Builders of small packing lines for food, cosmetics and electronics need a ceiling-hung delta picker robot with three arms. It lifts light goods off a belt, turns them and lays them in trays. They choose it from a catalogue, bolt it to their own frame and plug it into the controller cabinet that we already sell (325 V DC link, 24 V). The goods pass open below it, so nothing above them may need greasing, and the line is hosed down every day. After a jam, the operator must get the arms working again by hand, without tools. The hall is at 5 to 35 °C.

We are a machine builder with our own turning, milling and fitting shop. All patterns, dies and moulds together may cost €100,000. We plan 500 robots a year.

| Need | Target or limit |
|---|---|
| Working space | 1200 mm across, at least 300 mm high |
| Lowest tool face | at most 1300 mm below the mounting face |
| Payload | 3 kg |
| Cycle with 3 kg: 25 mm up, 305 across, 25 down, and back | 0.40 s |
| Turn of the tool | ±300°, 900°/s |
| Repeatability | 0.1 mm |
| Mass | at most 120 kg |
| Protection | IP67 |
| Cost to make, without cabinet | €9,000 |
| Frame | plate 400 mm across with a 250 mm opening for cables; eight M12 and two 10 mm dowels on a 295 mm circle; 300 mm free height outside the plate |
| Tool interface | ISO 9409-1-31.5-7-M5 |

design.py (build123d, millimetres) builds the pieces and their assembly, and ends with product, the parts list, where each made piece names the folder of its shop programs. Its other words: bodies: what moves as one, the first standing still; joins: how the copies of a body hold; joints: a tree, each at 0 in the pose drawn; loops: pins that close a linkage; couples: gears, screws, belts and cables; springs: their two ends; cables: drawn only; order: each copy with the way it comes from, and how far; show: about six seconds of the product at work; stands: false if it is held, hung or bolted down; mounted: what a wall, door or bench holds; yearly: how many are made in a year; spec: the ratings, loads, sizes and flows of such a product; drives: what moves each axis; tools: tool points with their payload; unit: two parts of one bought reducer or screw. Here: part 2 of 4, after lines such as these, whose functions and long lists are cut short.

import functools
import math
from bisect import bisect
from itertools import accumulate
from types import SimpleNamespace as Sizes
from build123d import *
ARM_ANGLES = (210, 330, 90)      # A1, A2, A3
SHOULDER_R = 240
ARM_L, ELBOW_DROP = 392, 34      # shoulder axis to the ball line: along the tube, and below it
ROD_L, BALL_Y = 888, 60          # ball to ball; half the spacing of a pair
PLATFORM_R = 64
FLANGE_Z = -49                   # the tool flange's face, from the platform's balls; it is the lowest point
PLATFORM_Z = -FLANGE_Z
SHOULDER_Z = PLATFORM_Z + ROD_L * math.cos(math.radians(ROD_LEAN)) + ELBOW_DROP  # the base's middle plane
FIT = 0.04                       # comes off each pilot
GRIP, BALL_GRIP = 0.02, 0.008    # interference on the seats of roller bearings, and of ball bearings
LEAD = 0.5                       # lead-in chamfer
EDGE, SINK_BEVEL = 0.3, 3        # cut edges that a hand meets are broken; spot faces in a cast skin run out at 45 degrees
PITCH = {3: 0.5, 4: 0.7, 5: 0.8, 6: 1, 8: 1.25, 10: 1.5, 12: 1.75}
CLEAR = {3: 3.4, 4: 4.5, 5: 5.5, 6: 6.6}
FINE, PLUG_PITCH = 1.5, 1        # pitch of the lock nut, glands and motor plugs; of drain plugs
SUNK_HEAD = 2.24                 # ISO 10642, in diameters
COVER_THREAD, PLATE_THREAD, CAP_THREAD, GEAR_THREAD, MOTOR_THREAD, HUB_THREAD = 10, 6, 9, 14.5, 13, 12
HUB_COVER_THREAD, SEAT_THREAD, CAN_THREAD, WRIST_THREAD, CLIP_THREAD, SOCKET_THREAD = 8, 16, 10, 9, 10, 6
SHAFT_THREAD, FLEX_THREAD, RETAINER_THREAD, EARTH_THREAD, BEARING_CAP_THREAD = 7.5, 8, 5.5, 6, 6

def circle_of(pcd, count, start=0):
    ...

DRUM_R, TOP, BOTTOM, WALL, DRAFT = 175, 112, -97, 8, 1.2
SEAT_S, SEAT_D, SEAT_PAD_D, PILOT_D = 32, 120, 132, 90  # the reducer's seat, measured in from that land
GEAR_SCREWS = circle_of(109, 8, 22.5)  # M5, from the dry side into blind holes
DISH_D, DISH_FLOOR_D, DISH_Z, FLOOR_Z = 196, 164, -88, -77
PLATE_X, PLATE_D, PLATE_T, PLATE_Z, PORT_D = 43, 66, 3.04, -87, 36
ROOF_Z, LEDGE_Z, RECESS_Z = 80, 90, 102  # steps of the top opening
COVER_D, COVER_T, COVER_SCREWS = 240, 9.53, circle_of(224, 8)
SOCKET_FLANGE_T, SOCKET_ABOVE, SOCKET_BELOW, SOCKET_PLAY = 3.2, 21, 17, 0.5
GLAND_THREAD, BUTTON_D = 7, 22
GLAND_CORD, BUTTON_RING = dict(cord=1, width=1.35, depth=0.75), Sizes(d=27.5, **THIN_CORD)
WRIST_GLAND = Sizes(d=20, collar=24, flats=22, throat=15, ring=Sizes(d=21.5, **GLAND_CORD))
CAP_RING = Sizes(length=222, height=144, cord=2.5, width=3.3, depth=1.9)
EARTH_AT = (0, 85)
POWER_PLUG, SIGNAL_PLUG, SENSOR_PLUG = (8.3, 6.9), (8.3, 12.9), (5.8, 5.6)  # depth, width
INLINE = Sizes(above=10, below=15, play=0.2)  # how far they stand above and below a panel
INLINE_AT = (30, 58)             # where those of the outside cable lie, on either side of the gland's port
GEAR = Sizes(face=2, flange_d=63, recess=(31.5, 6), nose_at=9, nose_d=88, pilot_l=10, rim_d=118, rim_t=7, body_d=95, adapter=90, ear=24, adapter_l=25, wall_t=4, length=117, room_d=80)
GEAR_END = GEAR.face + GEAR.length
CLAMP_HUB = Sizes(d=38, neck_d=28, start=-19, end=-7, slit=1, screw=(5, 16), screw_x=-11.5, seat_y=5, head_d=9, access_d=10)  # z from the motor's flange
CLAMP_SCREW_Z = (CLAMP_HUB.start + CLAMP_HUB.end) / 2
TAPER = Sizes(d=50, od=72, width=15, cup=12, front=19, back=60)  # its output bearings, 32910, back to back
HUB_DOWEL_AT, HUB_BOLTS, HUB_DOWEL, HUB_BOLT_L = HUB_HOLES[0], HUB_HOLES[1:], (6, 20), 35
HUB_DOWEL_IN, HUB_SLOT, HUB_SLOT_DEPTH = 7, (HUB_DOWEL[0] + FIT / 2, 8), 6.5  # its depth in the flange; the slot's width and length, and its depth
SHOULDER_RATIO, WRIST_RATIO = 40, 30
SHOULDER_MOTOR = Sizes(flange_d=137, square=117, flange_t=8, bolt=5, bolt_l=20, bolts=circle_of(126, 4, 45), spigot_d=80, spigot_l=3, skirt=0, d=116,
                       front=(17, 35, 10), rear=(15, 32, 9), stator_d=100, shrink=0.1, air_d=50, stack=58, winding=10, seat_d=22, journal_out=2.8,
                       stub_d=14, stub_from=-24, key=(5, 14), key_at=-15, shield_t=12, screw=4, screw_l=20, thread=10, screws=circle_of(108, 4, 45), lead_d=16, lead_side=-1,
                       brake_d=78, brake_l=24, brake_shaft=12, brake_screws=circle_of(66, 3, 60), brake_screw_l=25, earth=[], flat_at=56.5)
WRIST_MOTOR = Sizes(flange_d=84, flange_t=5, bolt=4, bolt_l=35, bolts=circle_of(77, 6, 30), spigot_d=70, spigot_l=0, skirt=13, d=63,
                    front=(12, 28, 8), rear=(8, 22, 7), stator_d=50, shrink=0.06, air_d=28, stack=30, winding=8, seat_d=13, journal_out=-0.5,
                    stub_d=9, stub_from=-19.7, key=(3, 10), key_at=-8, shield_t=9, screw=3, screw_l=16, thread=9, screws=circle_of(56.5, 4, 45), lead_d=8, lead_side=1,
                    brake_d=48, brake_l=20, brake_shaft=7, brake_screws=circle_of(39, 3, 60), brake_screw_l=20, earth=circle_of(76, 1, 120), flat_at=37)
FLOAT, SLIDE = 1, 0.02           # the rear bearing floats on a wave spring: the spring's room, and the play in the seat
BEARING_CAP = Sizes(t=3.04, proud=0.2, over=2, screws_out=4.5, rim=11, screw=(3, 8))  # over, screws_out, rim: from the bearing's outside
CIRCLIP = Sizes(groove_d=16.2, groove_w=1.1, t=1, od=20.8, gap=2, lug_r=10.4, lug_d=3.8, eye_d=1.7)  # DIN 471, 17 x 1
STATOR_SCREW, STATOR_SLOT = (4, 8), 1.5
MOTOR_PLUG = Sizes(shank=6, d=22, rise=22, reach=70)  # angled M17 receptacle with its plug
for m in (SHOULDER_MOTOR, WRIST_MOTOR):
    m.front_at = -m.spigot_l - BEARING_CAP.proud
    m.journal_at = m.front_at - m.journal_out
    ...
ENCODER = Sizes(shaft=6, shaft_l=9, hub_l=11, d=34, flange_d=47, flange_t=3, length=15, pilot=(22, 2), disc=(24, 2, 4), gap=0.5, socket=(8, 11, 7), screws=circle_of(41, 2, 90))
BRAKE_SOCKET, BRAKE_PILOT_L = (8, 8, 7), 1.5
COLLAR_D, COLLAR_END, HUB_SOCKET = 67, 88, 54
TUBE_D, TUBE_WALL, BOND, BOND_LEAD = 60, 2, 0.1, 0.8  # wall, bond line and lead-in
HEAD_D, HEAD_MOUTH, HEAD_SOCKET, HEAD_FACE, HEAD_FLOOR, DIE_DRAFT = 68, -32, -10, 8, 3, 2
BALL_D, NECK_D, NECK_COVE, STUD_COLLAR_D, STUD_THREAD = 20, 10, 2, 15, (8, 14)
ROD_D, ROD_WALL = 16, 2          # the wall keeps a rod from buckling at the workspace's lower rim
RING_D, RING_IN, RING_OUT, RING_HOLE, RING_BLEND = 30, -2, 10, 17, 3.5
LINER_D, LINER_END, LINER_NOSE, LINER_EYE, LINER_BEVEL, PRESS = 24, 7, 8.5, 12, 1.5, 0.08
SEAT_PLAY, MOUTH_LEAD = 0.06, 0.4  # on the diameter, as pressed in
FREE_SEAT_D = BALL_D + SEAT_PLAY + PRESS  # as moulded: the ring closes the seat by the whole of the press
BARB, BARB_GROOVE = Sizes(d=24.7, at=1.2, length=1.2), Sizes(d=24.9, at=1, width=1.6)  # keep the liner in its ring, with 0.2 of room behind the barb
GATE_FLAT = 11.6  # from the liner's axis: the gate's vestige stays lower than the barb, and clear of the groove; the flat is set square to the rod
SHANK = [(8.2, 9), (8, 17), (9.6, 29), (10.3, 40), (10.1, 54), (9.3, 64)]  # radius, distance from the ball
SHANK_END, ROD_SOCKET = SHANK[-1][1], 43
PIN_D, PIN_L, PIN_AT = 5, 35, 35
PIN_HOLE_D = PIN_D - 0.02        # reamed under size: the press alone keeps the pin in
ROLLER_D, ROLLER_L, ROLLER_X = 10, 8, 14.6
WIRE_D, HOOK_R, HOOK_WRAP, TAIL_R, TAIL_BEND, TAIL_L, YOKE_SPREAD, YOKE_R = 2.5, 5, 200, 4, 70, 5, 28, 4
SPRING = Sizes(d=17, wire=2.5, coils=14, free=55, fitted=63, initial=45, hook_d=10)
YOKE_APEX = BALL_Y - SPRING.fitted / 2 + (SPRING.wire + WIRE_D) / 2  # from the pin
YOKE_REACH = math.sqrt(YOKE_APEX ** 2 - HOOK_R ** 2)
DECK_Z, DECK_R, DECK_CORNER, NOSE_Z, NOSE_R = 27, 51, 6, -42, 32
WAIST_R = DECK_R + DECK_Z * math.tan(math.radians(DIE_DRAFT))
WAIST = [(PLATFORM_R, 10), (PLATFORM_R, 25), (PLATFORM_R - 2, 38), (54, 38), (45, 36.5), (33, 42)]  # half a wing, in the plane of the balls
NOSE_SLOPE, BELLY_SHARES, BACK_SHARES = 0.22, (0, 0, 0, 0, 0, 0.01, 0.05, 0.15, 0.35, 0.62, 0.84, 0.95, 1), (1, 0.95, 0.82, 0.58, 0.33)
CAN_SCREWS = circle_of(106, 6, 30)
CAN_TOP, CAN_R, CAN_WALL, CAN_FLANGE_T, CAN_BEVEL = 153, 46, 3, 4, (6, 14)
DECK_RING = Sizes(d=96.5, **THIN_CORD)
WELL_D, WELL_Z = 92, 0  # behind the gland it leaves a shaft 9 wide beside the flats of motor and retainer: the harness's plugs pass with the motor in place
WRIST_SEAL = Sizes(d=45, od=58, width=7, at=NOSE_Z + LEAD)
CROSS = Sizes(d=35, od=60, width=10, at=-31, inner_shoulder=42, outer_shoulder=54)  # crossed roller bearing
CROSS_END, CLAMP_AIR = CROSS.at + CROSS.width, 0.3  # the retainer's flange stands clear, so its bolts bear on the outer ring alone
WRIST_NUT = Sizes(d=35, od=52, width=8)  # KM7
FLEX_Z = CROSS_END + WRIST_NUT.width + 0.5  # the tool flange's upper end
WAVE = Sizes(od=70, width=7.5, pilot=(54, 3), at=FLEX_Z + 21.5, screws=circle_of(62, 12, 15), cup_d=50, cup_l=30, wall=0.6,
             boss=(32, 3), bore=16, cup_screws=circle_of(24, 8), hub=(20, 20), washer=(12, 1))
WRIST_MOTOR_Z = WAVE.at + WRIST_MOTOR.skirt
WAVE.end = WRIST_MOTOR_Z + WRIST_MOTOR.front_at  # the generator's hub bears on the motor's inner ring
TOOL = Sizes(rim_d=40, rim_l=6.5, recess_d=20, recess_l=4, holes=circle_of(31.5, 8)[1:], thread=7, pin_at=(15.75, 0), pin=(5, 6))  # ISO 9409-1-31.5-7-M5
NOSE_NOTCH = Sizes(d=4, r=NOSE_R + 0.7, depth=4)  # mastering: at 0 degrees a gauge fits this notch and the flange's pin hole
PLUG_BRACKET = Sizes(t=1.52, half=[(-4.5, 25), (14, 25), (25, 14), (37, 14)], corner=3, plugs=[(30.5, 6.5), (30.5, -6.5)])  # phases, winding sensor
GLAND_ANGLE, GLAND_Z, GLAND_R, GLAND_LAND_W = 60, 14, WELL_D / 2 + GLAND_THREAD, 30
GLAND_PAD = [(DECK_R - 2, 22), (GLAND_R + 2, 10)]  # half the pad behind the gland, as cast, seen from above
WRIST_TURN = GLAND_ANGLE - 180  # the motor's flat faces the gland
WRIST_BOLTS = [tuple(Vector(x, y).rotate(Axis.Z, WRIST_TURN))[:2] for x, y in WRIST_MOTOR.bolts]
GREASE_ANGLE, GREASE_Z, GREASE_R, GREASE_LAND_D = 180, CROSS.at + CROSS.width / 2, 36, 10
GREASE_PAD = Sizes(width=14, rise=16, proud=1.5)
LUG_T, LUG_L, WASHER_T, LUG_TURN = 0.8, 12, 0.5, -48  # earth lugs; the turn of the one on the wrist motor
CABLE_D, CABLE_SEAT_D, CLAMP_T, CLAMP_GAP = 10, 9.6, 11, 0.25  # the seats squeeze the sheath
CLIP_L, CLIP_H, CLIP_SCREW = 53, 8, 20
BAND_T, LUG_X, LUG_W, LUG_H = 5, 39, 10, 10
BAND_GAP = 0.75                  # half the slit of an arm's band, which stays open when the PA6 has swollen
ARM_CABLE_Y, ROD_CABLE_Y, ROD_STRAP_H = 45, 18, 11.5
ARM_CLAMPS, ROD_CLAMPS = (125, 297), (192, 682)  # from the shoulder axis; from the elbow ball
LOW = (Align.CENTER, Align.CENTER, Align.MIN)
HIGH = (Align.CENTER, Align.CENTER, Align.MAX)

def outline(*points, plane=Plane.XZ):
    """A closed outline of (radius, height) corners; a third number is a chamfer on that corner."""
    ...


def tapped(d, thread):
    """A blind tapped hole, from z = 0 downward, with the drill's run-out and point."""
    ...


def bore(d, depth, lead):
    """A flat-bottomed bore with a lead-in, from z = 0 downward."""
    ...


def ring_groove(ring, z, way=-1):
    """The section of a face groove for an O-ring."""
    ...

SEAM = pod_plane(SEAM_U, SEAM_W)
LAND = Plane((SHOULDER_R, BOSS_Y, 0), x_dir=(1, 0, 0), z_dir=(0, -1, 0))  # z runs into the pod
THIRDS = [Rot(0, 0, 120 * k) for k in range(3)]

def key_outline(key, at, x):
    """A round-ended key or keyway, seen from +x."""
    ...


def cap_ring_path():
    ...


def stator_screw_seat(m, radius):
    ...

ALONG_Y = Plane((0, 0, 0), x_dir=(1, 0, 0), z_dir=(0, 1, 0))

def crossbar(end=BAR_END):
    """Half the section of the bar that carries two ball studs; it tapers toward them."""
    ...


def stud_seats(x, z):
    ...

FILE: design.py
# ================================================================ rods
@functools.cache
def socket_skin():
    """The ball's centre is the origin; the rod leaves along z, and the ring opens toward -y."""
    r, back = RING_D / 2, -RING_OUT - 1
    with BuildPart() as skin:
        with BuildSketch(Plane.YZ):
            with BuildLine():
                Spline(*SHANK)
                Polyline(SHANK[-1], (0, SHANK_END), (0, SHANK[0][1]), SHANK[0])
            make_face()
        revolve(axis=Axis.Z)
        with BuildSketch(Plane.ZY) as ring:
            with BuildLine():
                ThreePointArc((0.8 - r, -RING_OUT), (-r, 0), (0.8 - r, RING_OUT))
                Polyline((0.8 - r, RING_OUT), (0, RING_OUT), (0, -RING_OUT), (0.8 - r, -RING_OUT))
            make_face()
            fillet(ring.vertices().group_by(Axis.X)[0], 4)
        revolve(axis=Axis.Y)
        fillet(skin.edges().filter_by(GeomType.BSPLINE).filter_by(lambda e: (e @ 0.5).Z < r + 1), RING_BLEND)
        extrude(outline((RING_IN, -r - 1), (RING_IN, r), (back, 2 * r), (back, -r - 1), plane=Plane.YZ), r + 1, both=True, mode=Mode.SUBTRACT)
    return skin.part


def make_socket():
    with BuildPart() as socket:
        add(socket_skin())
        with Locations(ALONG_Y.offset(RING_IN)):
            Cylinder(LINER_D / 2, LINER_END - RING_IN, align=LOW, mode=Mode.SUBTRACT)
            Cylinder(RING_HOLE / 2, RING_OUT - RING_IN, align=LOW, mode=Mode.SUBTRACT)
        with Locations(ALONG_Y.offset(BARB_GROOVE.at)):
            Cylinder(BARB_GROOVE.d / 2, BARB_GROOVE.width, align=LOW, mode=Mode.SUBTRACT)
        with Locations((0, 0, SHANK_END)):
            add(bore(ROD_D + 2 * BOND, SHANK_END - ROD_SOCKET, LEAD), mode=Mode.SUBTRACT)
        with Locations((0, 0, PIN_AT)):
            Cylinder(PIN_HOLE_D / 2, PIN_L, rotation=(0, 90, 0), mode=Mode.SUBTRACT)
    return socket.part


def liner_seat():
    """The section of the liner's inside: lead-in, straight mouth, the spherical seat, and the eye in which the ball shows."""
    r, eye = FREE_SEAT_D / 2, LINER_EYE / 2
    rim = (eye, math.sqrt(r ** 2 - eye ** 2))
    with BuildSketch(Plane.XZ) as section:
        with BuildLine():
            RadiusArc(rim, (r, 0), r)
            Polyline((r, 0), (r, RING_IN + MOUTH_LEAD), (r + MOUTH_LEAD, RING_IN), (0, RING_IN), (0, LINER_NOSE), (eye, LINER_NOSE), rim)
        make_face()
    return section.sketch


def make_liner():
    r = (LINER_D + PRESS) / 2
    with BuildPart() as liner:
        revolve(outline((0, RING_IN), (r, RING_IN, EDGE), (r, BARB.at), (BARB.d / 2, BARB.at), (r, BARB.at + BARB.length), (r, LINER_END, LINER_BEVEL), (RING_HOLE / 2 - 0.1, LINER_END),
                        (RING_HOLE / 2 - 0.2, LINER_NOSE), (0, LINER_NOSE)), Axis.Z)
        revolve(liner_seat(), Axis.Z, mode=Mode.SUBTRACT)
        split(bisect_by=Plane.YZ.offset(GATE_FLAT), keep=Keep.BOTTOM)
    return liner.part


def make_roller():
    with BuildPart() as roller:
        with BuildSketch(Plane.XZ):
            with Locations((PIN_D / 2 + 0.1, 0)):
                Rectangle((ROLLER_D - PIN_D) / 2 - 0.1, ROLLER_L, align=(Align.MIN, Align.CENTER))
            with Locations((HOOK_R + 0.25, 0)):
                Circle(1.5, mode=Mode.SUBTRACT)
        revolve(axis=Axis.Z)
    return roller.part


def yoke_legs():
    """Length of the slanted part of a leg, and of the straight part before the hook."""
    spread = math.radians(YOKE_SPREAD)
    slant = (ROLLER_X - YOKE_R) / math.sin(spread)
    return slant, YOKE_REACH - YOKE_R - slant * math.cos(spread)


def make_yoke():
    """A wire vee whose two hooks lie round the x axis; its apex points to -y."""
    slant, straight = yoke_legs()
    legs, hook = Plane.XY.offset(HOOK_R), Plane.YZ.offset(ROLLER_X)
    with BuildLine() as vee:
        apex = JernArc((0, -YOKE_REACH), (1, 0), YOKE_R, 90 - YOKE_SPREAD)
        leg = Line(apex @ 1, apex @ 1 + apex % 1 * slant)
        knee = JernArc(leg @ 1, leg % 1, YOKE_R, YOKE_SPREAD)
        Line(knee @ 1, (ROLLER_X, 0))
    with BuildLine() as eye:
        wrap = JernArc((0, HOOK_R), (1, 0), HOOK_R, -HOOK_WRAP)
        tail = JernArc(wrap @ 1, wrap % 1, TAIL_R, TAIL_BEND)
        Line(tail @ 1, tail @ 1 + tail % 1 * TAIL_L)
    path = Wire([*(legs * e for e in vee.edges()), *(hook * e for e in eye.edges())])
    with BuildPart() as yoke:
        with BuildSketch(Plane.YZ):
            with Locations((-YOKE_REACH, HOOK_R)):
                Circle(WIRE_D / 2)
        sweep(path=path)
        mirror(about=Plane.YZ)
    return yoke.part


def make_spring():  # coils and hooks are drawn as a tube of the hooked length
    return make_tube(SPRING.d, SPRING.wire, SPRING.fitted)


# ================================================================ platform
def deck_outline(grow=0.0):
    with BuildSketch() as sketch:
        RegularPolygon(DECK_R + grow, 6, major_radius=False, rotation=30)
        fillet(sketch.vertices(), DECK_CORNER + grow)
    return sketch.sketch


def belly(shares, start):
    """Sections of the platform from a height upward, each between the nose's cone and the three-winged waist."""
    heights = [start - NOSE_Z * k / (len(BELLY_SHARES) - 1) for k in range(len(shares))]
    rows = [(z, NOSE_R + NOSE_SLOPE * (z - NOSE_Z), share) for z, share in zip(heights, shares)]
    wing = [Vector(x, -y) for x, y in WAIST[::-1]] + [Vector(x, y) for x, y in WAIST]
    waist = [point.rotate(Axis.Z, 120 * k) for k in range(3) for point in wing]
    turns = [Vector(1, 0).rotate(Axis.Z, 360 * (k + 0.5 - len(WAIST)) / len(waist)) for k in range(len(waist))]
    return [Face(Wire([Edge.make_spline([turn * r + (point - turn * r) * share + (0, 0, z) for turn, point in zip(turns, waist)], periodic=True, parameters=list(range(len(waist) + 1)))]))
            for z, r, share in rows]


def radial_seat(angle, radius, z):
    return Rot(0, 0, angle) * Plane((radius, 0, z), x_dir=(0, 1, 0), z_dir=(1, 0, 0)).location


GLAND_SEAT, GREASE_SEAT = radial_seat(GLAND_ANGLE, GLAND_R, GLAND_Z), radial_seat(GREASE_ANGLE, GREASE_R, GREASE_Z)


@functools.cache
def platform_skin():
    with BuildPart() as skin:
        loft(belly(BELLY_SHARES, NOSE_Z))
        loft(belly(BACK_SHARES, 0))
        with BuildPart(mode=Mode.PRIVATE) as deck:
            extrude(deck_outline(WAIST_R - DECK_R), DECK_Z, taper=DIE_DRAFT)
            with BuildSketch(Plane.XY.rotated((0, 0, GLAND_ANGLE))):
                Polygon((DECK_R / 2, 0), *((x, -y) for x, y in GLAND_PAD), *GLAND_PAD[::-1], align=None)
            extrude(amount=DECK_Z, taper=DIE_DRAFT)
        add(deck.part)
        with BuildPart(mode=Mode.PRIVATE) as bar:
            revolve(Pos(PLATFORM_R, 0) * crossbar(), Axis((PLATFORM_R, 0, 0), (0, 1, 0)))
        add([third * bar.part for third in THIRDS])
        with BuildSketch(GREASE_SEAT * Pos(0, 0, GREASE_PAD.proud) * Rot(DIE_DRAFT, 0, 0)):  # the pad round the grease plug runs up into the belly
            SlotCenterPoint((0, GREASE_PAD.rise / 2), (0, 0), GREASE_PAD.width)
        extrude(amount=-6, taper=-25)
    return skin.part


def make_platform():
    seal_end, seat, shoulder = WRIST_SEAL.at + WRIST_SEAL.width, (CROSS.od - GRIP) / 2, CROSS.outer_shoulder / 2
    with BuildPart() as platform:
        add(platform_skin())
        revolve(outline((0, NOSE_Z), (WRIST_SEAL.od / 2 + LEAD, NOSE_Z), (WRIST_SEAL.od / 2, NOSE_Z + LEAD), (WRIST_SEAL.od / 2, seal_end), (shoulder, seal_end), (shoulder, CROSS.at),
                        (seat, CROSS.at), (seat, WELL_Z, LEAD), (WELL_D / 2, WELL_Z), (WELL_D / 2, DECK_Z), (0, DECK_Z)), Axis.Z, mode=Mode.SUBTRACT)
        revolve(ring_groove(DECK_RING, DECK_Z), Axis.Z, mode=Mode.SUBTRACT)
        with Locations(*((x, y, DECK_Z) for x, y in CAN_SCREWS)):
            add(tapped(4, CAN_THREAD), mode=Mode.SUBTRACT)
        with Locations(*((x, y, WELL_Z) for x, y in WRIST_BOLTS)):
            add(tapped(4, WRIST_THREAD), mode=Mode.SUBTRACT)
        with Locations(*(third * end for third in THIRDS for end in stud_seats(PLATFORM_R, 0))):
            add(tapped(STUD_THREAD[0], SEAT_THREAD), mode=Mode.SUBTRACT)
        with Locations(GLAND_SEAT):
            Box(GLAND_LAND_W, 2 * DECK_Z, 4, align=LOW, mode=Mode.SUBTRACT)
            Cylinder(WRIST_GLAND.d / 2, 2 * GLAND_THREAD, align=HIGH, mode=Mode.SUBTRACT)
        with Locations(GREASE_SEAT):
            Cylinder(GREASE_LAND_D / 2, 4, align=LOW, mode=Mode.SUBTRACT)
            Cylinder(2.5, 7, align=HIGH, mode=Mode.SUBTRACT)
        with Locations(Rot(0, 0, WRIST_TURN) * Pos(NOSE_NOTCH.r, 0, NOSE_Z)):
            Cylinder(NOSE_NOTCH.d / 2, NOSE_NOTCH.depth, align=LOW, mode=Mode.SUBTRACT)
    return platform.part


def make_bearing_retainer():  # clamps the crossed roller bearing's outer ring, and carries the circular spline
    m, inner, pilot, under = WRIST_MOTOR, WAVE.pilot[0] / 2, (CROSS.od - GRIP - FIT) / 2, WELL_Z + CLAMP_AIR
    with BuildPart() as retainer:
        revolve(outline((inner, CROSS_END), (pilot, CROSS_END, LEAD), (pilot, under), (m.flange_d / 2, under, LEAD), (m.flange_d / 2, WAVE.at, LEAD), (inner, WAVE.at, LEAD)), Axis.Z)
        with Locations(*((x, y, under) for x, y in m.bolts)):
            Cylinder(CLEAR[m.bolt] / 2, WAVE.at - under, align=LOW, mode=Mode.SUBTRACT)
        with Locations(*((x, y, WAVE.at) for x, y in WAVE.screws)):
            add(tapped(3, RETAINER_THREAD), mode=Mode.SUBTRACT)
        with Locations((-m.flat_at, 0, under)):  # a flat behind the gland, like the motor's
            Box(m.flange_d, m.flange_d, WAVE.at, align=(Align.MAX, Align.CENTER, Align.MIN), mode=Mode.SUBTRACT)
    return retainer.part


def make_plug_bracket():  # lies under the wrist encoder's screws, clear of the motor's bolts
    b = PLUG_BRACKET
    with BuildPart() as bracket:
        with BuildSketch() as flat:
            Polygon(*((x, -y) for x, y in b.half), *b.half[::-1], align=None)
            fillet(flat.vertices(), b.corner)
            Circle(ENCODER.d / 2 + 0.3, mode=Mode.SUBTRACT)
            with Locations(*ENCODER.screws):
                Circle(CLEAR[3] / 2, mode=Mode.SUBTRACT)
            for spot, size in zip(b.plugs, (POWER_PLUG, SENSOR_PLUG)):
                with Locations(spot):
                    Rectangle(*(side + INLINE.play for side in size), mode=Mode.SUBTRACT)
        extrude(amount=b.t)
    return bracket.part


def can_outline(wall=0):
    height, lean = CAN_TOP - DECK_Z, math.tan(math.radians(DRAFT))
    shoulder = height - CAN_BEVEL[1]
    r = CAN_R - wall - lean * shoulder
    with BuildSketch(Plane.XZ) as sketch:
        Polygon((0, 0), (CAN_R - wall, 0), (r, shoulder - wall / 5), (r - CAN_BEVEL[0] + wall / 2, height - wall), (0, height - wall), align=None)
        fillet(sketch.vertices().group_by(Axis.Y)[-1].sort_by(Axis.X)[-1], 4.6 - wall)
    return sketch.sketch


def can_skin():
    with BuildPart() as skin:
        extrude(deck_outline(), CAN_FLANGE_T, taper=DIE_DRAFT)
        revolve(can_outline(), Axis.Z)
        fillet(skin.edges().filter_by(GeomType.CIRCLE).filter_by(lambda e: e.radius > CAN_R - 1), 1.8)
    return skin.part


def make_can():
    with BuildPart() as can:
        add(can_skin())
        revolve(can_outline(CAN_WALL), Axis.Z, mode=Mode.SUBTRACT)
        with Locations(*CAN_SCREWS):
            Cylinder(CLEAR[4] / 2, CAN_FLANGE_T, align=LOW, mode=Mode.SUBTRACT)
    return can.part


def make_tool_flange():
    rim, track, journal, shoulder, thread_at = TOOL.rim_d / 2, WRIST_SEAL.d / 2, (CROSS.d + BALL_GRIP) / 2, CROSS.inner_shoulder / 2, CROSS_END - 1
    pilot, top = (WAVE.bore - FIT / 2) / 2, FLEX_Z + WAVE.boss[1]
    with BuildPart() as flange:
        revolve(outline((0, FLANGE_Z + TOOL.recess_l), (TOOL.recess_d / 2, FLANGE_Z + TOOL.recess_l), (TOOL.recess_d / 2, FLANGE_Z, LEAD), (rim, FLANGE_Z, LEAD), (rim, FLANGE_Z + TOOL.rim_l),
                        (track, FLANGE_Z + TOOL.rim_l, LEAD), (track, CROSS.at - 1.5, 1), (shoulder, CROSS.at - 1.5), (shoulder, CROSS.at), (journal, CROSS.at),
                        (journal, thread_at), (WRIST_NUT.d / 2, thread_at), (WRIST_NUT.d / 2, FLEX_Z, 1), (pilot, FLEX_Z), (pilot, top, LEAD), (0, top)), Axis.Z)
        with Locations(*((x, y, FLEX_Z) for x, y in WAVE.cup_screws)):
            add(tapped(4, FLEX_THREAD), mode=Mode.SUBTRACT)
        with Locations(*(Pos(x, y, FLANGE_Z) * Rot(180, 0, 0) for x, y in TOOL.holes)):
            add(tapped(5, TOOL.thread), mode=Mode.SUBTRACT)
        with Locations((*TOOL.pin_at, FLANGE_Z)):
            Cylinder(TOOL.pin[0] / 2, TOOL.pin[1], align=LOW, mode=Mode.SUBTRACT)
    return flange.part


# ================================================================ cable clamps
def make_clamp_bar(low, high, seats, hole_d=CLEAR[4]):
    """A round-ended bar from y = low to high, with half-round seats (y, diameter) and two screw holes."""
    with BuildPart() as bar:
        with BuildSketch(ALONG_Y.offset(low)):
            SlotOverall(CLIP_L, CLAMP_T)
            with Locations((CLIP_SCREW, 0), (-CLIP_SCREW, 0)):
                Circle(hole_d / 2, mode=Mode.SUBTRACT)
        extrude(amount=high - low)
        for y, d in seats:
            with Locations((0, y, 0)):
                Cylinder(d / 2, CLAMP_T, mode=Mode.SUBTRACT)
    return bar.part


def make_cable_clip():
    return make_clamp_bar(0, CLIP_H, [(0, CABLE_SEAT_D)])


def make_rod_saddle():
    return make_clamp_bar(CLAMP_GAP, ROD_CABLE_Y, [(0, ROD_D), (ROD_CABLE_Y, CABLE_SEAT_D)], 4)  # tapped M4 for strap and clip


def make_rod_strap():
    return make_clamp_bar(-ROD_STRAP_H, -CLAMP_GAP, [(0, ROD_D)])


def band_outline(saddle):
    """Half a ring round the arm tube, with two lugs; the saddle also has a seat for the cable."""
    with BuildSketch() as sketch:
        Circle(TUBE_D / 2 + BAND_T)
        Rectangle(2 * LUG_X + LUG_W, 2 * LUG_H)
        if saddle:
            Rectangle(CLIP_L, ARM_CABLE_Y, align=(Align.CENTER, Align.MIN))
        fillet(sketch.vertices().filter_by(lambda v: v.Y > 1 and abs(math.hypot(v.X, v.Y) - TUBE_D / 2 - BAND_T) < 0.01), 2.5)
        split(bisect_by=Plane.XZ.offset(-BAND_GAP), keep=Keep.BOTTOM)
        Circle(TUBE_D / 2, mode=Mode.SUBTRACT)
        with Locations((0, ARM_CABLE_Y)):
            Circle(CABLE_SEAT_D / 2, mode=Mode.SUBTRACT)
    return sketch.sketch


def make_arm_saddle():
    with BuildPart() as saddle:
        extrude(band_outline(True), CLAMP_T / 2, both=True)
        with Locations(*(ALONG_Y.location * Pos(side * LUG_X, 0) for side in (1, -1))):
            Cylinder(2, LUG_H + 2, align=LOW, mode=Mode.SUBTRACT)
        with Locations(*(ALONG_Y.offset(ARM_CABLE_Y).location * Pos(side * CLIP_SCREW, 0) for side in (1, -1))):
            add(tapped(4, CLIP_THREAD), mode=Mode.SUBTRACT)
    return saddle.part


def make_arm_strap():
    with BuildPart() as strap:
        extrude(band_outline(False), CLAMP_T / 2, both=True)
        with Locations(*(ALONG_Y.location * Pos(side * LUG_X, 0) for side in (1, -1))):
            Cylinder(CLEAR[4] / 2, LUG_H + 2, align=LOW, mode=Mode.SUBTRACT)
    return strap.part


# ================================================================ bought parts
def make_tube(d, wall, length):
    with BuildPart() as tube:
        Cylinder(d / 2, length, align=LOW)
        Cylinder(d / 2 - wall, length, align=LOW, mode=Mode.SUBTRACT)
    return tube.part


def make_screw(d, length, kind="cap"):
    """ISO 4762 (cap), ISO 10642 (sunk), or without a head (plug): DIN 906 and ISO 4026."""
    head_d, key = {3: (5.5, 2.5), 4: (7, 3), 5: (8.5, 4), 6: (10, 5), 10: (16, 5), 12: (18, 6)}[d]
    head, top = {"cap": ([(d / 2, 0), (head_d / 2, 0), (head_d / 2, d, d / 10)], d),
                 "sunk": ([(d / 2, -0.62 * d), (SUNK_HEAD * d / 2, 0)], 0), "plug": ([(d / 2, 0)], 0)}[kind]
    with BuildPart() as screw:
        revolve(outline((0, -length), (d / 2, -length, 0.1 * d), *head, (0, top)), Axis.Z)
        with BuildSketch(Plane.XY.offset(top)):
            RegularPolygon({"cap": key, "sunk": 0.62 * d, "plug": d / 2}[kind] / 2, 6, major_radius=False)
        extrude(amount=-0.4 * d, mode=Mode.SUBTRACT)
    return screw.part


def make_nut(d, flats, height):
    with BuildPart() as nut:
        with BuildSketch():
            RegularPolygon(flats / 2, 6, major_radius=False)
            Circle(d / 2, mode=Mode.SUBTRACT)
        extrude(amount=height)
    return nut.part


def make_lock_nut(nut):
    with BuildPart() as ring:
        revolve(outline((nut.d / 2, 0), (nut.od / 2, 0, nut.width / 2.5), (nut.od / 2, nut.width), (nut.d / 2, nut.width)), Axis.Z)
        with PolarLocations(nut.od / 2, 4):
            Box(4.5, 5.5, nut.width, align=LOW, mode=Mode.SUBTRACT)
    return ring.part


def make_circlip():  # drawn of one width
    c = CIRCLIP
    lugs = [(-c.lug_r, side * (c.gap + c.lug_d) / 2) for side in (1, -1)]
    with BuildPart() as ring:
        with BuildSketch():
            Circle(c.od / 2)
            with Locations(*lugs):
                Circle(c.lug_d / 2)
                Circle(c.eye_d / 2, mode=Mode.SUBTRACT)
            Circle(c.groove_d / 2, mode=Mode.SUBTRACT)
            Rectangle(c.od, c.gap - 0.2, align=(Align.MAX, Align.CENTER), mode=Mode.SUBTRACT)
        extrude(amount=c.t)
    return ring.part


def make_dowel(d, length):
    with BuildPart() as dowel:
        revolve(outline((0, 0), (d / 2, 0, LEAD), (d / 2, length, LEAD), (0, length)), Axis.Z)
    return dowel.part


def make_key(key):
    with BuildPart() as part:
        extrude(key_outline(key, 0, 0), key[0])
    return part.part


def make_o_ring(ring):
    with BuildPart() as part:
        Torus(ring.d / 2, ring.cord / 2)
    return part.part


def make_cap_ring():
    path = cap_ring_path()
    with BuildPart() as part:
        with BuildSketch(Plane(path @ 0, z_dir=path % 0)):
            Circle(CAP_RING.cord / 2)
        sweep(path=path)
    return part.part


def make_lip_seal(seal):
    """Its closed face is z = 0. Lip and rubber jacket are drawn free: the shaft spreads the one, the bore squeezes the other."""
    r, outer, w = seal.d / 2, seal.od / 2 + 0.12, seal.width
    with BuildPart() as part:
        revolve(outline((r - 0.2, 0), (outer, 0), (outer, w, LEAD), (outer - 2, w), (outer - 2, 2), (r + 2.5, 2), (r + 2.5, w - 1), (r + 1, w - 1), (r - 0.5, w - 2.5), (r + 1, 2)), Axis.Z)
    return part.part


def make_ball_ring(size, outer):
    """A ring of a sealed ball bearing; the balls are drawn as one torus on the inner ring"""
    d, od, width = size
    middle, ball = (d + od) / 4, 0.15 * (od - d)
    seat, land = (od / 2, middle + 0.6 * ball) if outer else (d / 2, middle - 0.6 * ball)
    with BuildPart() as ring:
        revolve(outline((land, 0), (seat, 0, 0.3), (seat, width, 0.3), (land, width)), Axis.Z)
        with Locations((0, 0, width / 2)):
            Torus(middle, ball + 0.03 * outer, mode=Mode.SUBTRACT if outer else Mode.ADD)
    return ring.part


def make_wave_spring(m):  # drawn flat, at its working height
    return make_tube(m.rear[1] - 0.4, 2, FLOAT)

def make_taper_cone():
    """Inner ring and rollers; its back face is z = 0."""
    r, w = TAPER.d / 2, TAPER.width
    with BuildPart() as cone:
        revolve(outline((r, 0, LEAD), (r + 6, 0), (r + 6, 2.5), (r + 5, 2.5), (r + 2.8, w - 1.5), (r + 3.8, w - 1.5), (r + 3.8, w), (r, w)), Axis.Z)
        with PolarLocations(0, 24):
            with Locations(Pos(r + 7.2, 0, 3.2) * Rot(0, -12.5, 0)):
                Cone(2.6, 2.35, 9.5, align=LOW)
    return cone.part


def make_taper_cup():
    r, start = TAPER.od / 2, TAPER.width - TAPER.cup
    with BuildPart() as cup:
        revolve(outline((r - 1.5, start), (r, start), (r, TAPER.width, LEAD), (r - 4.45, TAPER.width)), Axis.Z)
    return cup.part


def make_cross_ring(outer):
    """A ring of the crossed roller bearing; the rollers are drawn as a rib on the inner one"""
    r, w = (CROSS.d + CROSS.od) / 4, CROSS.width
    with BuildPart() as ring:
        if outer:
            revolve(outline((r + 0.5, 0), (CROSS.od / 2, 0, 0.3), (CROSS.od / 2, w, 0.3), (r + 0.5, w), (r + 0.5, w / 2 + 3), (r + 3.5, w / 2), (r + 0.5, w / 2 - 3)), Axis.Z)
        else:
            revolve(outline((CROSS.d / 2, 0, 0.3), (r - 0.5, 0), (r - 0.5, w / 2 - 3.95), (r + 3.45, w / 2), (r - 0.5, w / 2 + 3.95), (r - 0.5, w), (CROSS.d / 2, w, 0.3)), Axis.Z)
    return ring.part


def keyed_bore(d, key):
    with BuildSketch() as sketch:
        Circle(d / 2)
        Rectangle(d / 2 + 0.4 * key[0] + 0.2, key[0], align=(Align.MIN, Align.CENTER))
    return sketch.sketch


CLAMP_SCREW_SEAT = Pos(CLAMP_HUB.screw_x, CLAMP_HUB.seat_y, CLAMP_SCREW_Z) * Rot(-90, 0, 0)


def make_gear_case():
    g, m, cup, pilot, rim = GEAR, SHOULDER_MOTOR, TAPER.od / 2, (PILOT_D - FIT) / 2, SEAT_S + GEAR.rim_t
    inner, outer, wall, eye = TAPER.front + TAPER.width, TAPER.back - TAPER.width, GEAR_END - g.adapter_l, CLAMP_HUB.neck_d / 2 + 0.05
    with BuildPart() as case:
        with BuildSketch(Plane.XY.offset(wall)):
            Circle(g.rim_d / 2)
            Rectangle(g.adapter, g.adapter, mode=Mode.INTERSECT)
            for angle in (45, -45):  # ears for the motor's bolts; the rim's screws are reached between them
                RectangleRounded(m.flange_d, g.ear, g.ear / 3, rotation=angle)
            Circle(m.spigot_d / 2, mode=Mode.SUBTRACT)
        extrude(amount=g.adapter_l)
        revolve(outline((g.flange_d / 2 + 0.05, g.nose_at), (g.nose_d / 2, g.nose_at, 1), (g.nose_d / 2, SEAT_S - g.pilot_l), (pilot, SEAT_S - g.pilot_l, LEAD), (pilot, SEAT_S),
                        (g.rim_d / 2, SEAT_S, LEAD), (g.rim_d / 2, rim, LEAD), (g.body_d / 2, rim), (g.body_d / 2, wall), (g.adapter / 2 - 1, wall), (g.adapter / 2 - 1, wall + g.wall_t), (eye, wall + g.wall_t),
                        (eye, wall), (g.room_d / 2, wall), (g.room_d / 2, TAPER.back), (cup, TAPER.back), (cup, outer), (cup - 3, outer), (cup - 3, inner), (cup, inner),
                        (cup, TAPER.front - 3), (g.flange_d / 2 + 0.05, TAPER.front - 3)), Axis.Z)
        with Locations(*((x, y, SEAT_S) for x, y in GEAR_SCREWS)):
            Cylinder(CLEAR[5] / 2, g.rim_t, align=LOW, mode=Mode.SUBTRACT)
        with Locations(*((x, y, GEAR_END) for x, y in m.bolts)):
            add(tapped(m.bolt, MOTOR_THREAD), mode=Mode.SUBTRACT)
        with Locations(Pos(0, 0, GEAR_END) * CLAMP_SCREW_SEAT):  # the way to the clamp screw
            Cylinder(CLAMP_HUB.access_d / 2, g.adapter, align=LOW, mode=Mode.SUBTRACT)
    return case.part


def make_gear_carrier():
    """Output flange and planet carrier; both stages are drawn as one drum"""
    g, flange, end = GEAR, (GEAR.flange_d - FIT / 2) / 2, GEAR_END - GEAR.adapter_l - 0.1
    with BuildPart() as carrier:
        revolve(outline((0, g.face + g.recess[1]), (g.recess[0] / 2, g.face + g.recess[1]), (g.recess[0] / 2, g.face), (flange, g.face, LEAD), (flange, TAPER.front), (TAPER.d / 2, TAPER.front),
                        (TAPER.d / 2, TAPER.back), (flange, TAPER.back), (flange, TAPER.back + 2), (g.room_d / 2 - 0.5, TAPER.back + 2), (g.room_d / 2 - 0.5, end), (0, end)), Axis.Z)
        with Locations(*(Pos(x, y, g.face) * Rot(180, 0, 0) for x, y in HUB_BOLTS)):
            add(tapped(6, HUB_THREAD), mode=Mode.SUBTRACT)
        with Locations((*HUB_DOWEL_AT, g.face)):
            Cylinder(HUB_DOWEL[0] / 2, HUB_DOWEL_IN, align=LOW, mode=Mode.SUBTRACT)
    return carrier.part


def make_gear_input():
    """The sun gear's clamp hub, in the motor's coordinates: slit opposite the keyway, and half across behind the collar."""
    m, c = SHOULDER_MOTOR, CLAMP_HUB
    with BuildPart() as hub:
        revolve(outline((0, -GEAR.adapter_l), (c.neck_d / 2, -GEAR.adapter_l), (c.neck_d / 2, c.start), (c.d / 2, c.start, LEAD), (c.d / 2, c.end, LEAD), (0, c.end)), Axis.Z)
        extrude(Pos(0, 0, m.stub_from - 0.5) * keyed_bore(m.stub_d, m.key), c.end - m.stub_from + 0.5, dir=(0, 0, 1), mode=Mode.SUBTRACT)
        with Locations((0, 0, c.end)):
            Cone(m.stub_d / 2, m.stub_d / 2 + LEAD, LEAD, align=HIGH, mode=Mode.SUBTRACT)
        with Locations((0, 0, c.start - c.slit)):
            Box(c.d, c.slit, GEAR.adapter_l, align=(Align.MAX, Align.CENTER, Align.MIN), mode=Mode.SUBTRACT)
            Box(c.d, c.d, c.slit, align=(Align.MAX, Align.CENTER, Align.MIN), mode=Mode.SUBTRACT)
        with Locations(CLAMP_SCREW_SEAT):
            Cylinder(c.head_d / 2, c.d, align=LOW, mode=Mode.SUBTRACT)
            Cylinder(CLEAR[c.screw[0]] / 2, c.seat_y, align=HIGH, mode=Mode.SUBTRACT)
            Cylinder(c.screw[0] / 2, c.d, align=HIGH, mode=Mode.SUBTRACT)
    return hub.part


def make_circular_spline():
    w, inner, pilot = WAVE, WAVE.cup_d / 2 + WAVE.wall + 0.05, (WAVE.pilot[0] - FIT / 2) / 2
    with BuildPart() as spline:
        revolve(outline((inner, w.at - w.pilot[1]), (pilot, w.at - w.pilot[1], 0.3), (pilot, w.at), ((w.od - FIT) / 2, w.at), ((w.od - FIT) / 2, w.at + w.width, LEAD), (inner, w.at + w.width)), Axis.Z)
        with Locations(*((x, y, w.at) for x, y in w.screws)):
            Cylinder(CLEAR[3] / 2, w.width, align=LOW, mode=Mode.SUBTRACT)
    return spline.part


def make_flexspline():
    w, r, floor = WAVE, WAVE.cup_d / 2, FLEX_Z + WAVE.boss[1]
    with BuildPart() as cup:
        revolve(outline((w.bore / 2, FLEX_Z), (w.boss[0] / 2, FLEX_Z), (w.boss[0] / 2, floor - w.wall), (r + w.wall, floor - w.wall), (r + w.wall, FLEX_Z + w.cup_l),
                        (r, FLEX_Z + w.cup_l), (r, floor), (w.bore / 2, floor)), Axis.Z)
        with Locations(*((x, y, FLEX_Z) for x, y in w.cup_screws)):
            Cylinder(CLEAR[4] / 2, w.boss[1], align=LOW, mode=Mode.SUBTRACT)
    return cup.part


def make_wave_generator():  # its oval cam and bearing are drawn round
    w, r, hub, start = WAVE, WAVE.cup_d / 2 - 0.05, WAVE.hub[0] / 2, WAVE.end - WAVE.hub[1]
    with BuildPart() as generator:
        revolve(outline((0, start), (hub, start), (hub, w.at), (r, w.at, LEAD), (r, w.at + w.width), (hub, w.at + w.width), (hub, w.end, 1.5), (0, w.end)), Axis.Z)
        extrude(Pos(0, 0, start) * keyed_bore(WRIST_MOTOR.stub_d, WRIST_MOTOR.key), w.hub[1], dir=(0, 0, 1), mode=Mode.SUBTRACT)
    return generator.part


def make_stator(m):
    r, inner, end = m.stator_d / 2, m.air_d / 2, m.stack_at + m.stack
    with BuildPart() as stator:
        revolve(outline((inner, m.stack_at), (inner + 1.5, m.stack_at), (inner + 1.5, m.stack_at - m.winding, 2), (m.winding_r, m.stack_at - m.winding, 2), (m.winding_r, m.stack_at), (r, m.stack_at),
                        (r, end), (m.winding_r, end), (m.winding_r, end + m.winding, 2), (inner + 1.5, end + m.winding, 2), (inner + 1.5, end), (inner, end)), Axis.Z)
        with Locations(stator_screw_seat(m, r - STATOR_SLOT)):
            Box(STATOR_SCREW[0] + 0.1, m.stack, STATOR_SLOT, align=LOW, mode=Mode.SUBTRACT)
    return stator.part


def make_rotor(m):
    return make_tube(m.air_d - 1, (m.air_d - 1 - m.seat_d) / 2, m.stack)


def make_brake(m):
    """Magnet body, armature and pressure plate, round the disc."""
    eye, room, disc, pilot = m.rear[0] / 2 + 1, m.brake_shaft / 2 + 4.5, 0.33 * m.brake_d, (m.brake_pilot - FIT / 2) / 2
    register, floor = ENCODER.pilot[0] / 2, m.brake_l - ENCODER.pilot[1] - 0.5
    with BuildPart() as brake:
        revolve(outline((eye, -BRAKE_PILOT_L), (pilot, -BRAKE_PILOT_L, 0.3), (pilot, 0), (m.brake_d / 2, 0), (m.brake_d / 2, m.brake_l, LEAD), (register, m.brake_l, 0.3), (register, floor),
                        (room, floor), (room, 7.1), (disc + 0.5, 7.1), (disc + 0.5, 2.9), (eye, 2.9)), Axis.Z)
        with Locations((-m.brake_d / 2, 0, m.brake_l / 2 + 2)):  # keyed socket
            Box(*BRAKE_SOCKET)
        with Locations(*((x, y, m.brake_l) for x, y in m.brake_screws)):
            CounterBoreHole(CLEAR[m.screw] / 2, m.screw - 0.1, m.screw + 1.5, m.brake_l)
        with Locations(*((x, y, m.brake_l) for x, y in ENCODER.screws)):
            Cylinder(1.5, 7, align=HIGH, mode=Mode.SUBTRACT)
    return brake.part


def make_brake_disc(m):
    hub, disc = m.brake_shaft / 2 + 4, 0.33 * m.brake_d
    with BuildPart() as part:
        revolve(outline((0, 3), (disc, 3), (disc, 7), (hub, 7), (hub, 14), (0, 14)), Axis.Z)
        with BuildSketch():
            Circle(m.brake_shaft / 2)
            split(bisect_by=Plane.YZ.offset(m.flat + 0.02), keep=Keep.BOTTOM)
        extrude(amount=14, mode=Mode.SUBTRACT)
    return part.part


def make_encoder():
    e, eye, pilot = ENCODER, ENCODER.shaft + ENCODER.gap, (ENCODER.pilot[0] - FIT / 2) / 2
    room, low, high = e.disc[0] / 2 + e.gap, e.disc[1] - e.gap, e.disc[2] + e.gap
    with BuildPart() as encoder:
        revolve(outline((eye, -e.pilot[1]), (pilot, -e.pilot[1], 0.3), (pilot, 0), (e.flange_d / 2, 0), (e.flange_d / 2, e.flange_t), (e.d / 2, e.flange_t), (e.d / 2, e.length, 1),
                        (eye, e.length), (eye, high), (room, high), (room, low), (eye, low)), Axis.Z)
        with Locations(*e.screws):
            Cylinder(CLEAR[3] / 2, e.flange_t, align=LOW, mode=Mode.SUBTRACT)
        with Locations((-e.d / 2, 0, e.length / 2)):  # keyed socket
            Box(*e.socket)
    return encoder.part


def make_encoder_disc():
    e, (d, low, high) = ENCODER, ENCODER.disc
    with BuildPart() as disc:
        revolve(outline((e.shaft / 2, low), (d / 2, low), (d / 2, high), (e.shaft, high), (e.shaft, e.hub_l), (CLEAR[3] / 2, e.hub_l), (CLEAR[3] / 2, e.shaft_l), (e.shaft / 2, e.shaft_l)), Axis.Z)
    return disc.part


def make_motor_plug():
    """An angled receptacle that is screwed into the motor's wall, and its plug, which points to the gearhead; they are drawn as one"""
    p = MOTOR_PLUG
    with BuildPart() as plug:
        Cylinder(SHOULDER_MOTOR.lead_d / 2, p.shank, align=HIGH)
        Cylinder(p.d / 2 - 1, p.rise, align=LOW)
        with Locations(Pos(p.d / 2, 0, p.rise) * Rot(0, -90, 0)):
            Cylinder(p.d / 2, p.reach + p.d / 2, align=LOW)
    return plug.part


def make_inline_plug(size):
    """A latched pair, drawn as one, with the ears and barbs that hold it in a panel"""
    depth, width = size
    with BuildPart() as plug:
        with Locations((0, 0, -INLINE.below)):
            Box(depth, width, INLINE.above + INLINE.below, align=LOW)
        Box(depth - 3, width + 3, 1.5, align=LOW)
        with BuildSketch(Plane.YZ):
            with Locations((0, -PLUG_BRACKET.t - 0.1)):
                Trapezoid(width + 1, 3, 80, rotation=180, align=(Align.CENTER, Align.MIN))
        extrude(amount=depth / 2 - 1.5, both=True)
    return plug.part


def make_lead_bush():
    m = WRIST_MOTOR
    r, wall = m.lead_d / 2, (m.d - m.stator_d) / 2
    with BuildPart() as bush:
        revolve(outline((r - 1, -wall), (r + 0.1, -wall, 0.3), (r + 0.1, 0), (r + 1, 0), (r + 1, 1), (r - 1, 1)), Axis.Z)
    return bush.part


def make_gland(g):
    neck, dome, throat = g.d / 2 - 0.4, g.flats / 2 - 0.2, g.throat / 2
    with BuildPart() as gland:
        revolve(outline((0, -GLAND_THREAD), (g.d / 2, -GLAND_THREAD), (g.d / 2, 0), (g.collar / 2, 0), (g.collar / 2, 1.2), (neck, 1.2), (neck, 17), (dome, 17), (dome, 22), (dome - 1.7, 25), (0, 25)), Axis.Z)
        for start, height in ((1.2, 2.8), (7, 10)):
            with BuildSketch(Plane.XY.offset(start)):
                RegularPolygon(g.flats / 2, 6, major_radius=False)
            extrude(amount=height)
        revolve(outline((0, -GLAND_THREAD), (throat + LEAD, -GLAND_THREAD), (throat, LEAD - GLAND_THREAD), (throat, 7), (CABLE_D / 2, 10), (CABLE_D / 2, 25), (0, 25)), Axis.Z, mode=Mode.SUBTRACT)
        revolve(ring_groove(g.ring, 0, 1), Axis.Z, mode=Mode.SUBTRACT)
    return gland.part


def make_button():
    with BuildPart() as button:
        revolve(outline((0, -32), (9, -32), (9, -12), (BUTTON_D / 2, -12), (BUTTON_D / 2, 0), (17, 0), (17, 2), (10, 2), (10, 19, 2.5), (0, 19)), Axis.Z)
        with BuildSketch(Plane.XY.offset(2)):
            RegularPolygon(15, 6, major_radius=False)
        extrude(amount=7)
        revolve(ring_groove(BUTTON_RING, 0, 1), Axis.Z, mode=Mode.SUBTRACT)
    return button.part


def make_flange_socket(socket):
    r, rear, floor = socket.d / 2, socket.rear_d / 2, SOCKET_ABOVE - 14
    with BuildPart() as part:
        revolve(outline((0, -SOCKET_BELOW), (rear, -SOCKET_BELOW, 1), (rear, 0), (r, 0), (r, SOCKET_ABOVE, 1), (r - 2, SOCKET_ABOVE), (r - 2, floor), (0, floor)), Axis.Z)
        with BuildSketch():
            RectangleRounded(socket.flange, socket.flange, 3)
            with Locations(*socket.holes):
                Circle(CLEAR[3] / 2, mode=Mode.SUBTRACT)
        extrude(amount=SOCKET_FLANGE_T)
        with Locations(*((x, y, floor) for x, y in circle_of(2 * r - 10, socket.poles))):  # contacts, and the key
            Cylinder(0.8, 7, align=LOW)
        with Locations((r - 2, 0, floor)):
            Box(2, 2, SOCKET_ABOVE - floor, align=LOW)
    return part.part


def make_cable_lug():
    with BuildPart() as lug:
        with BuildSketch():
            Circle(4)
            Rectangle(4, LUG_L, align=(Align.CENTER, Align.MAX))
            Circle(2.15, mode=Mode.SUBTRACT)
        extrude(amount=LUG_T)
    return lug.part


# ================================================================ places
BASE = Pos(0, 0, SHOULDER_Z) * Rot(0, 0, ARM_ANGLES[0])
ARMS = [BASE * third for third in THIRDS]
DRIVES = [arm * LAND.location for arm in ARMS]
CAPS = [arm * SEAM.location for arm in ARMS]
SHOULDERS = [arm * Pos(SHOULDER_R, 0, 0) for arm in ARMS]
DECK = Pos(0, 0, PLATFORM_Z) * Rot(0, 0, ARM_ANGLES[0])
MOTORS = [drive * Pos(0, 0, GEAR_END) for drive in DRIVES]
WRIST = DECK * Rot(0, 0, WRIST_TURN)
WRIST_AXIS = [WRIST * Pos(0, 0, WRIST_MOTOR_Z)]
ENCODERS = [*(motor * Pos(0, 0, SHOULDER_MOTOR.encoder_at) for motor in MOTORS), WRIST_AXIS[0] * Pos(0, 0, WRIST_MOTOR.encoder_at)]
COVER_TOP = BASE * Pos(0, 0, RECESS_Z + COVER_T)
EARTHS = [BASE * Pos(*EARTH_AT, LEDGE_Z) * Rot(0, 0, -90), WRIST_AXIS[0] * Pos(*WRIST_MOTOR.earth[0], WRIST_MOTOR.flange_t) * Rot(0, 0, LUG_TURN)]
FLIP = Rot(180, 0, 0)
PLUG_DECK = ENCODERS[3] * Pos(0, 0, ENCODER.flange_t + PLUG_BRACKET.t)
BASE_PLUGS = [BASE * Pos(INLINE_AT[0], side * INLINE_AT[1], FLOOR_Z + POWER_PLUG[0] / 2) * Rot(0, 0, 90 * side) * Rot(0, 90, 0) for side in (1, -1)]  # power, signals
PLATES = [BASE * Pos(x, 0, PLATE_Z - PLATE_T) * FLIP for x in (PLATE_X, -PLATE_X)]  # their outer faces
ELBOW_BALL, PLATFORM_BALL = Vector(SHOULDER_R + ARM_L, 0, -ELBOW_DROP), Vector(PLATFORM_R, 0, PLATFORM_Z - SHOULDER_Z)


def socket_place(arm, side, ball, other):
    along = (other - ball).normalized()
    return arm * Plane(ball + Vector(0, side * BALL_Y, 0), x_dir=Vector(0, side, 0).cross(along), z_dir=along).location


# Sockets, studs and yokes count arm by arm: the free side's rod before the pod side's, the elbow end before the platform end.
SOCKETS = [socket_place(arm, side, *ends) for arm in ARMS for side in (1, -1) for ends in ((ELBOW_BALL, PLATFORM_BALL), (PLATFORM_BALL, ELBOW_BALL))]
SPRING_ENDS = [SOCKETS[4 * k + end] for k in range(3) for end in (0, 1)]
OUTWARD = ALONG_Y.location
ARM_CLAMP_PLACES = [SHOULDERS[0] * Plane((x, 0, 0), x_dir=(0, 0, -1), z_dir=(1, 0, 0)).location for x in ARM_CLAMPS]
ROD_CLAMP_PLACES = [SOCKETS[0] * Pos(0, 0, z) for z in ROD_CLAMPS]
YOKES = [socket * Pos(0, 0, PIN_AT) * Rot(-math.degrees(math.asin(HOOK_R / YOKE_APEX)), 0, 0) * Rot(0, 180, 0) for socket in SOCKETS]


def at(place, x=0.0, y=0.0, z=0.0):
    return [round(v, 3) for v in (place * Pos(x, y, z)).position]


def way(place, x=0.0, y=0.0, z=0.0):
    return [round(v, 6) for v in (place * Pos(x, y, z)).position - place.position]


def spots(places, holes, z=0.0, turn=Rot()):
    return [place * Pos(x, y, z) * turn for place in places for x, y in holes]


def copies(part, places, z=0.0):
    return [place * Pos(0, 0, z) * part for place in places]


def names(piece, count, group=0):
    """The copies of a piece that belong to one group of count."""
    return [f"{piece}-{group * count + n + 1}" for n in range(count)]


def own(k, *pieces):
    return [f"{piece}-{k + 1}" for piece in pieces]


# ================================================================ pieces
GREY, ORANGE, BLACK, BLUE = "#c5c7c4 paint", "#f25c05 paint", "#17171a paint", "#2f9fd0 plastic"  # RAL 7035, 2009, 9005


def made(name, material, finish, **more):
    return {name: {"folder": name.lower().replace(" ", "_"), "material": material, "finish": finish, **more}}


def bought(sold_as, *pieces, **more):
    return {piece: {"bought": sold_as, **more} for piece in pieces}


def thread(d, start, end, male=False, pitch=None):
    return {"male": male, "d": d, "pitch": pitch or PITCH[d], "from": list(start), "to": list(end)}


def motor_pieces(m, motor, rating, brake, finish, grams):
    """The pieces of a built-in motor; motor begins their names."""
    front, rear = (f"sealed ball bearing {BALL_BEARINGS[d]}-2RS, {d} x {od} x {width}" for d, od, width in (m.front, m.rear))
    sold_as, brake = f"frameless servo motor {m.stator_d} x {m.stack}, 325 V DC link, {rating}, potted, with a Pt1000 winding sensor", f"spring-applied holding brake 24 V {brake}, with plug"
    return {**made(f"{motor} housing", "aluminium 6061-T6", finish), **made(f"{motor} end shield", "aluminium 6061-T6", "aluminium"), **made(f"{motor} shaft", "steel C45", "steel"),
            **made(f"{motor} bearing cap", "stainless steel 304", "stainless steel"), **bought("ISO10642 M{}x{}".format(*BEARING_CAP.screw), f"{motor} cap screw"),
            **bought(sold_as, f"{motor} stator", finish="copper", material="electrical steel M270-35A", grams=grams[0]),
            **bought(sold_as, f"{motor} rotor", finish="blackened steel", material="steel", grams=grams[1]),
            **bought(front, f"{motor} front bearing outer", f"{motor} front bearing inner", **STEEL), **bought(rear, f"{motor} rear bearing outer", f"{motor} rear bearing inner", **STEEL),
            **bought(brake, f"{motor} brake", finish="blackened steel", material="steel", grams=grams[2], threads=[thread(3, (x, y, m.brake_l), (x, y, m.brake_l - 7)) for x, y in ENCODER.screws]),
            **bought(brake, f"{motor} brake disc", finish="steel", material="steel", grams=grams[3]),
            **bought(f"wave spring washer for preloading a bearing of {m.rear[1]}, {3 * m.rear[1]} N at a height of {FLOAT}", f"{motor} wave spring", finish="blackened steel", material="spring steel"),
            **bought(f"parallel key DIN 6885 A {m.key[0]} x {m.key[0]} x {m.key[1]}", f"{motor} key", finish="steel", material="steel C45"),
            **bought(f"ISO4762 M{m.bolt}x{m.bolt_l}", f"{motor} bolt"), **bought(f"ISO4762 M{m.screw}x{m.screw_l}", f"{motor} shield screw"),
            **bought(f"ISO4762 M{m.screw}x{m.brake_screw_l}", f"{motor} brake screw"), **bought("ISO4026 M{}x{}".format(*STATOR_SCREW), f"{motor} stator screw")}


def o_ring(name, ring):
    return bought(f"ORING {ring.d - ring.cord:g}x{ring.cord:g}", name, material="rubber NBR", finish="black rubber")


def gland_piece(name, g, grams):
    return bought(f"cable gland M{g.d} x {FINE}, nickel-plated brass, IP69K, for a cable of {CABLE_D}", name, finish="nickel", material="brass", grams=grams,
                  threads=[thread(g.d, (0, 0, 0), (0, 0, -GLAND_THREAD), True, FINE)])


STAINLESS = dict(finish="stainless steel", material="stainless steel 304")
STEEL = dict(finish="steel", material="bearing steel 100Cr6")
BALL_BEARINGS = {17: 6003, 15: 6002, 12: 6001, 8: 608}  # by bore
SHOULDER_GEAR = f"two-stage planetary reducer {SHOULDER_RATIO}:1, size 090, clamp hub for a shaft of 14, output flange on tapered roller bearings, 1 arcmin, 230 N m rated, 350 N m peak"
WRIST_GEAR = f"strain wave reducer {WRIST_RATIO}:1, component set of size 20, no backlash, 15 N m rated, 27 N m peak, 6500 rpm"
ABSOLUTE = "inductive absolute multi-turn encoder 23 bit, without battery, RS-485, 5 V 0.4 W, 115 C"
ARM_TUBE_L, ROD_TUBE_L = ARM_L + HEAD_SOCKET - HUB_SOCKET, ROD_L - 2 * ROD_SOCKET

PIECES = {
    **made("Housing", "cast iron", GREY), **made("Cap", "aluminium A356", ORANGE), **made("Top cover", "aluminium 5052-H32", "aluminium"),
    **made("Gland plate", "stainless steel 304", "stainless steel"), **made("Button plate", "stainless steel 304", "stainless steel"),
    **made("Bracket", "aluminium 5052-H32", "aluminium"), **made("Board", "FR4", "green plastic"),
    **made("Output shaft", "alloy steel 42CrMo4", "steel"), **made("Hub washer", "stainless steel 304", "stainless steel"),
    **made("Hub", "aluminium A356", BLACK), **made("Hub cover", "aluminium 6061-T6", BLACK), **made("Elbow head", "aluminium A356", BLACK),  # the A356 castings are aged to T6
    **made("Ball stud", "stainless steel 420", "bronze"),
    **made("Socket", "aluminium 6061-T6", BLACK),
    **made("Liner", "acetal (POM)", BLUE), **made("Roller", "acetal (POM)", BLUE),
    **made("Yoke", "stainless steel 304", "stainless steel"), **made("Spring", "stainless steel 304", "stainless steel"),  # both of spring-hard drawn wire
    **made("Platform", "aluminium A356", BLACK), **made("Motor can", "aluminium A356", BLACK), **made("Tool flange", "stainless steel 420", "stainless steel"),
    **made("Bearing retainer", "aluminium 6061-T6", "aluminium"), **made("Plug bracket", "aluminium 5052-H32", "aluminium"),
    **{name: piece for clamp in ("Arm saddle", "Arm strap", "Rod saddle", "Rod strap", "Cable clip") for name, piece in made(clamp, "PA6", "black plastic").items()},
    **motor_pieces(SHOULDER_MOTOR, "Motor", "1.5 kW, 5.6 N m rated at 2500 rpm, 9.6 N m peak at 14 A, 4000 rpm at most", "11 W, 4 N m", "black anodised aluminium", (2850, 650, 720, 50)),
    **motor_pieces(WRIST_MOTOR, "Wrist motor", "300 W, 0.5 N m rated, 1.3 N m peak, 6000 rpm, 4 A peak", "6 W, 0.5 N m", "aluminium", (290, 95, 190, 20)),
    **bought("angled motor connector M17, keyed, 3 poles, earth and 2 sensor poles, 630 V 14 A", "Motor plug", finish="nickel", material="zinc", grams=95,
             threads=[thread(SHOULDER_MOTOR.lead_d, (0, 0, 0), (0, 0, -MOTOR_PLUG.shank), True, FINE)]),
    **bought("keyed in-line connector Micro-Fit 3.0, 4 poles, 600 V 5 A", "Wrist motor plug", "Wrist power plug", finish="black plastic", material="PA6 V0", grams=3),
    **bought("keyed in-line connector Micro-Fit 3.0, 8 poles, 5 A", "Wrist signal plug", finish="black plastic", material="PA6 V0", grams=5),
    **bought("keyed in-line connector JST SM, 2 poles, 250 V 3 A", "Wrist sensor plug", finish="black plastic", material="PA6 V0", grams=1),
    **bought("circlip DIN 471 17 x 1", "Motor circlip", finish="blackened steel", material="spring steel", flexible=True),
    **bought("rubber cable bush 8 x 6", "Lead bush", finish="black rubber", material="silicone"),
    **bought(SHOULDER_GEAR, "Reducer case", finish="#27408b paint", material="steel", grams=2150,
             threads=[thread(SHOULDER_MOTOR.bolt, (x, y, GEAR_END), (x, y, GEAR_END - MOTOR_THREAD)) for x, y in SHOULDER_MOTOR.bolts]),
    **bought(SHOULDER_GEAR, "Reducer carrier", finish="steel", material="steel", grams=1400, threads=[thread(6, (x, y, GEAR.face), (x, y, GEAR.face + HUB_THREAD)) for x, y in HUB_BOLTS]),
    **bought(SHOULDER_GEAR, "Reducer input", finish="steel", material="steel", grams=110,
             threads=[thread(CLAMP_HUB.screw[0], *((CLAMP_HUB.screw_x, y, CLAMP_SCREW_Z) for y in (-CLAMP_HUB.slit / 2, -CLAMP_HUB.neck_d / 2)))]),
    **bought(SHOULDER_GEAR, "Taper cup", grams=62, **STEEL), **bought(SHOULDER_GEAR, "Taper cone", grams=128, **STEEL),
    **bought(WRIST_GEAR, "Circular spline", finish="steel", material="steel", grams=110),
    **bought(WRIST_GEAR, "Flexspline", finish="steel", material="steel", grams=40), **bought(WRIST_GEAR, "Wave generator", finish="steel", material="steel", grams=130),
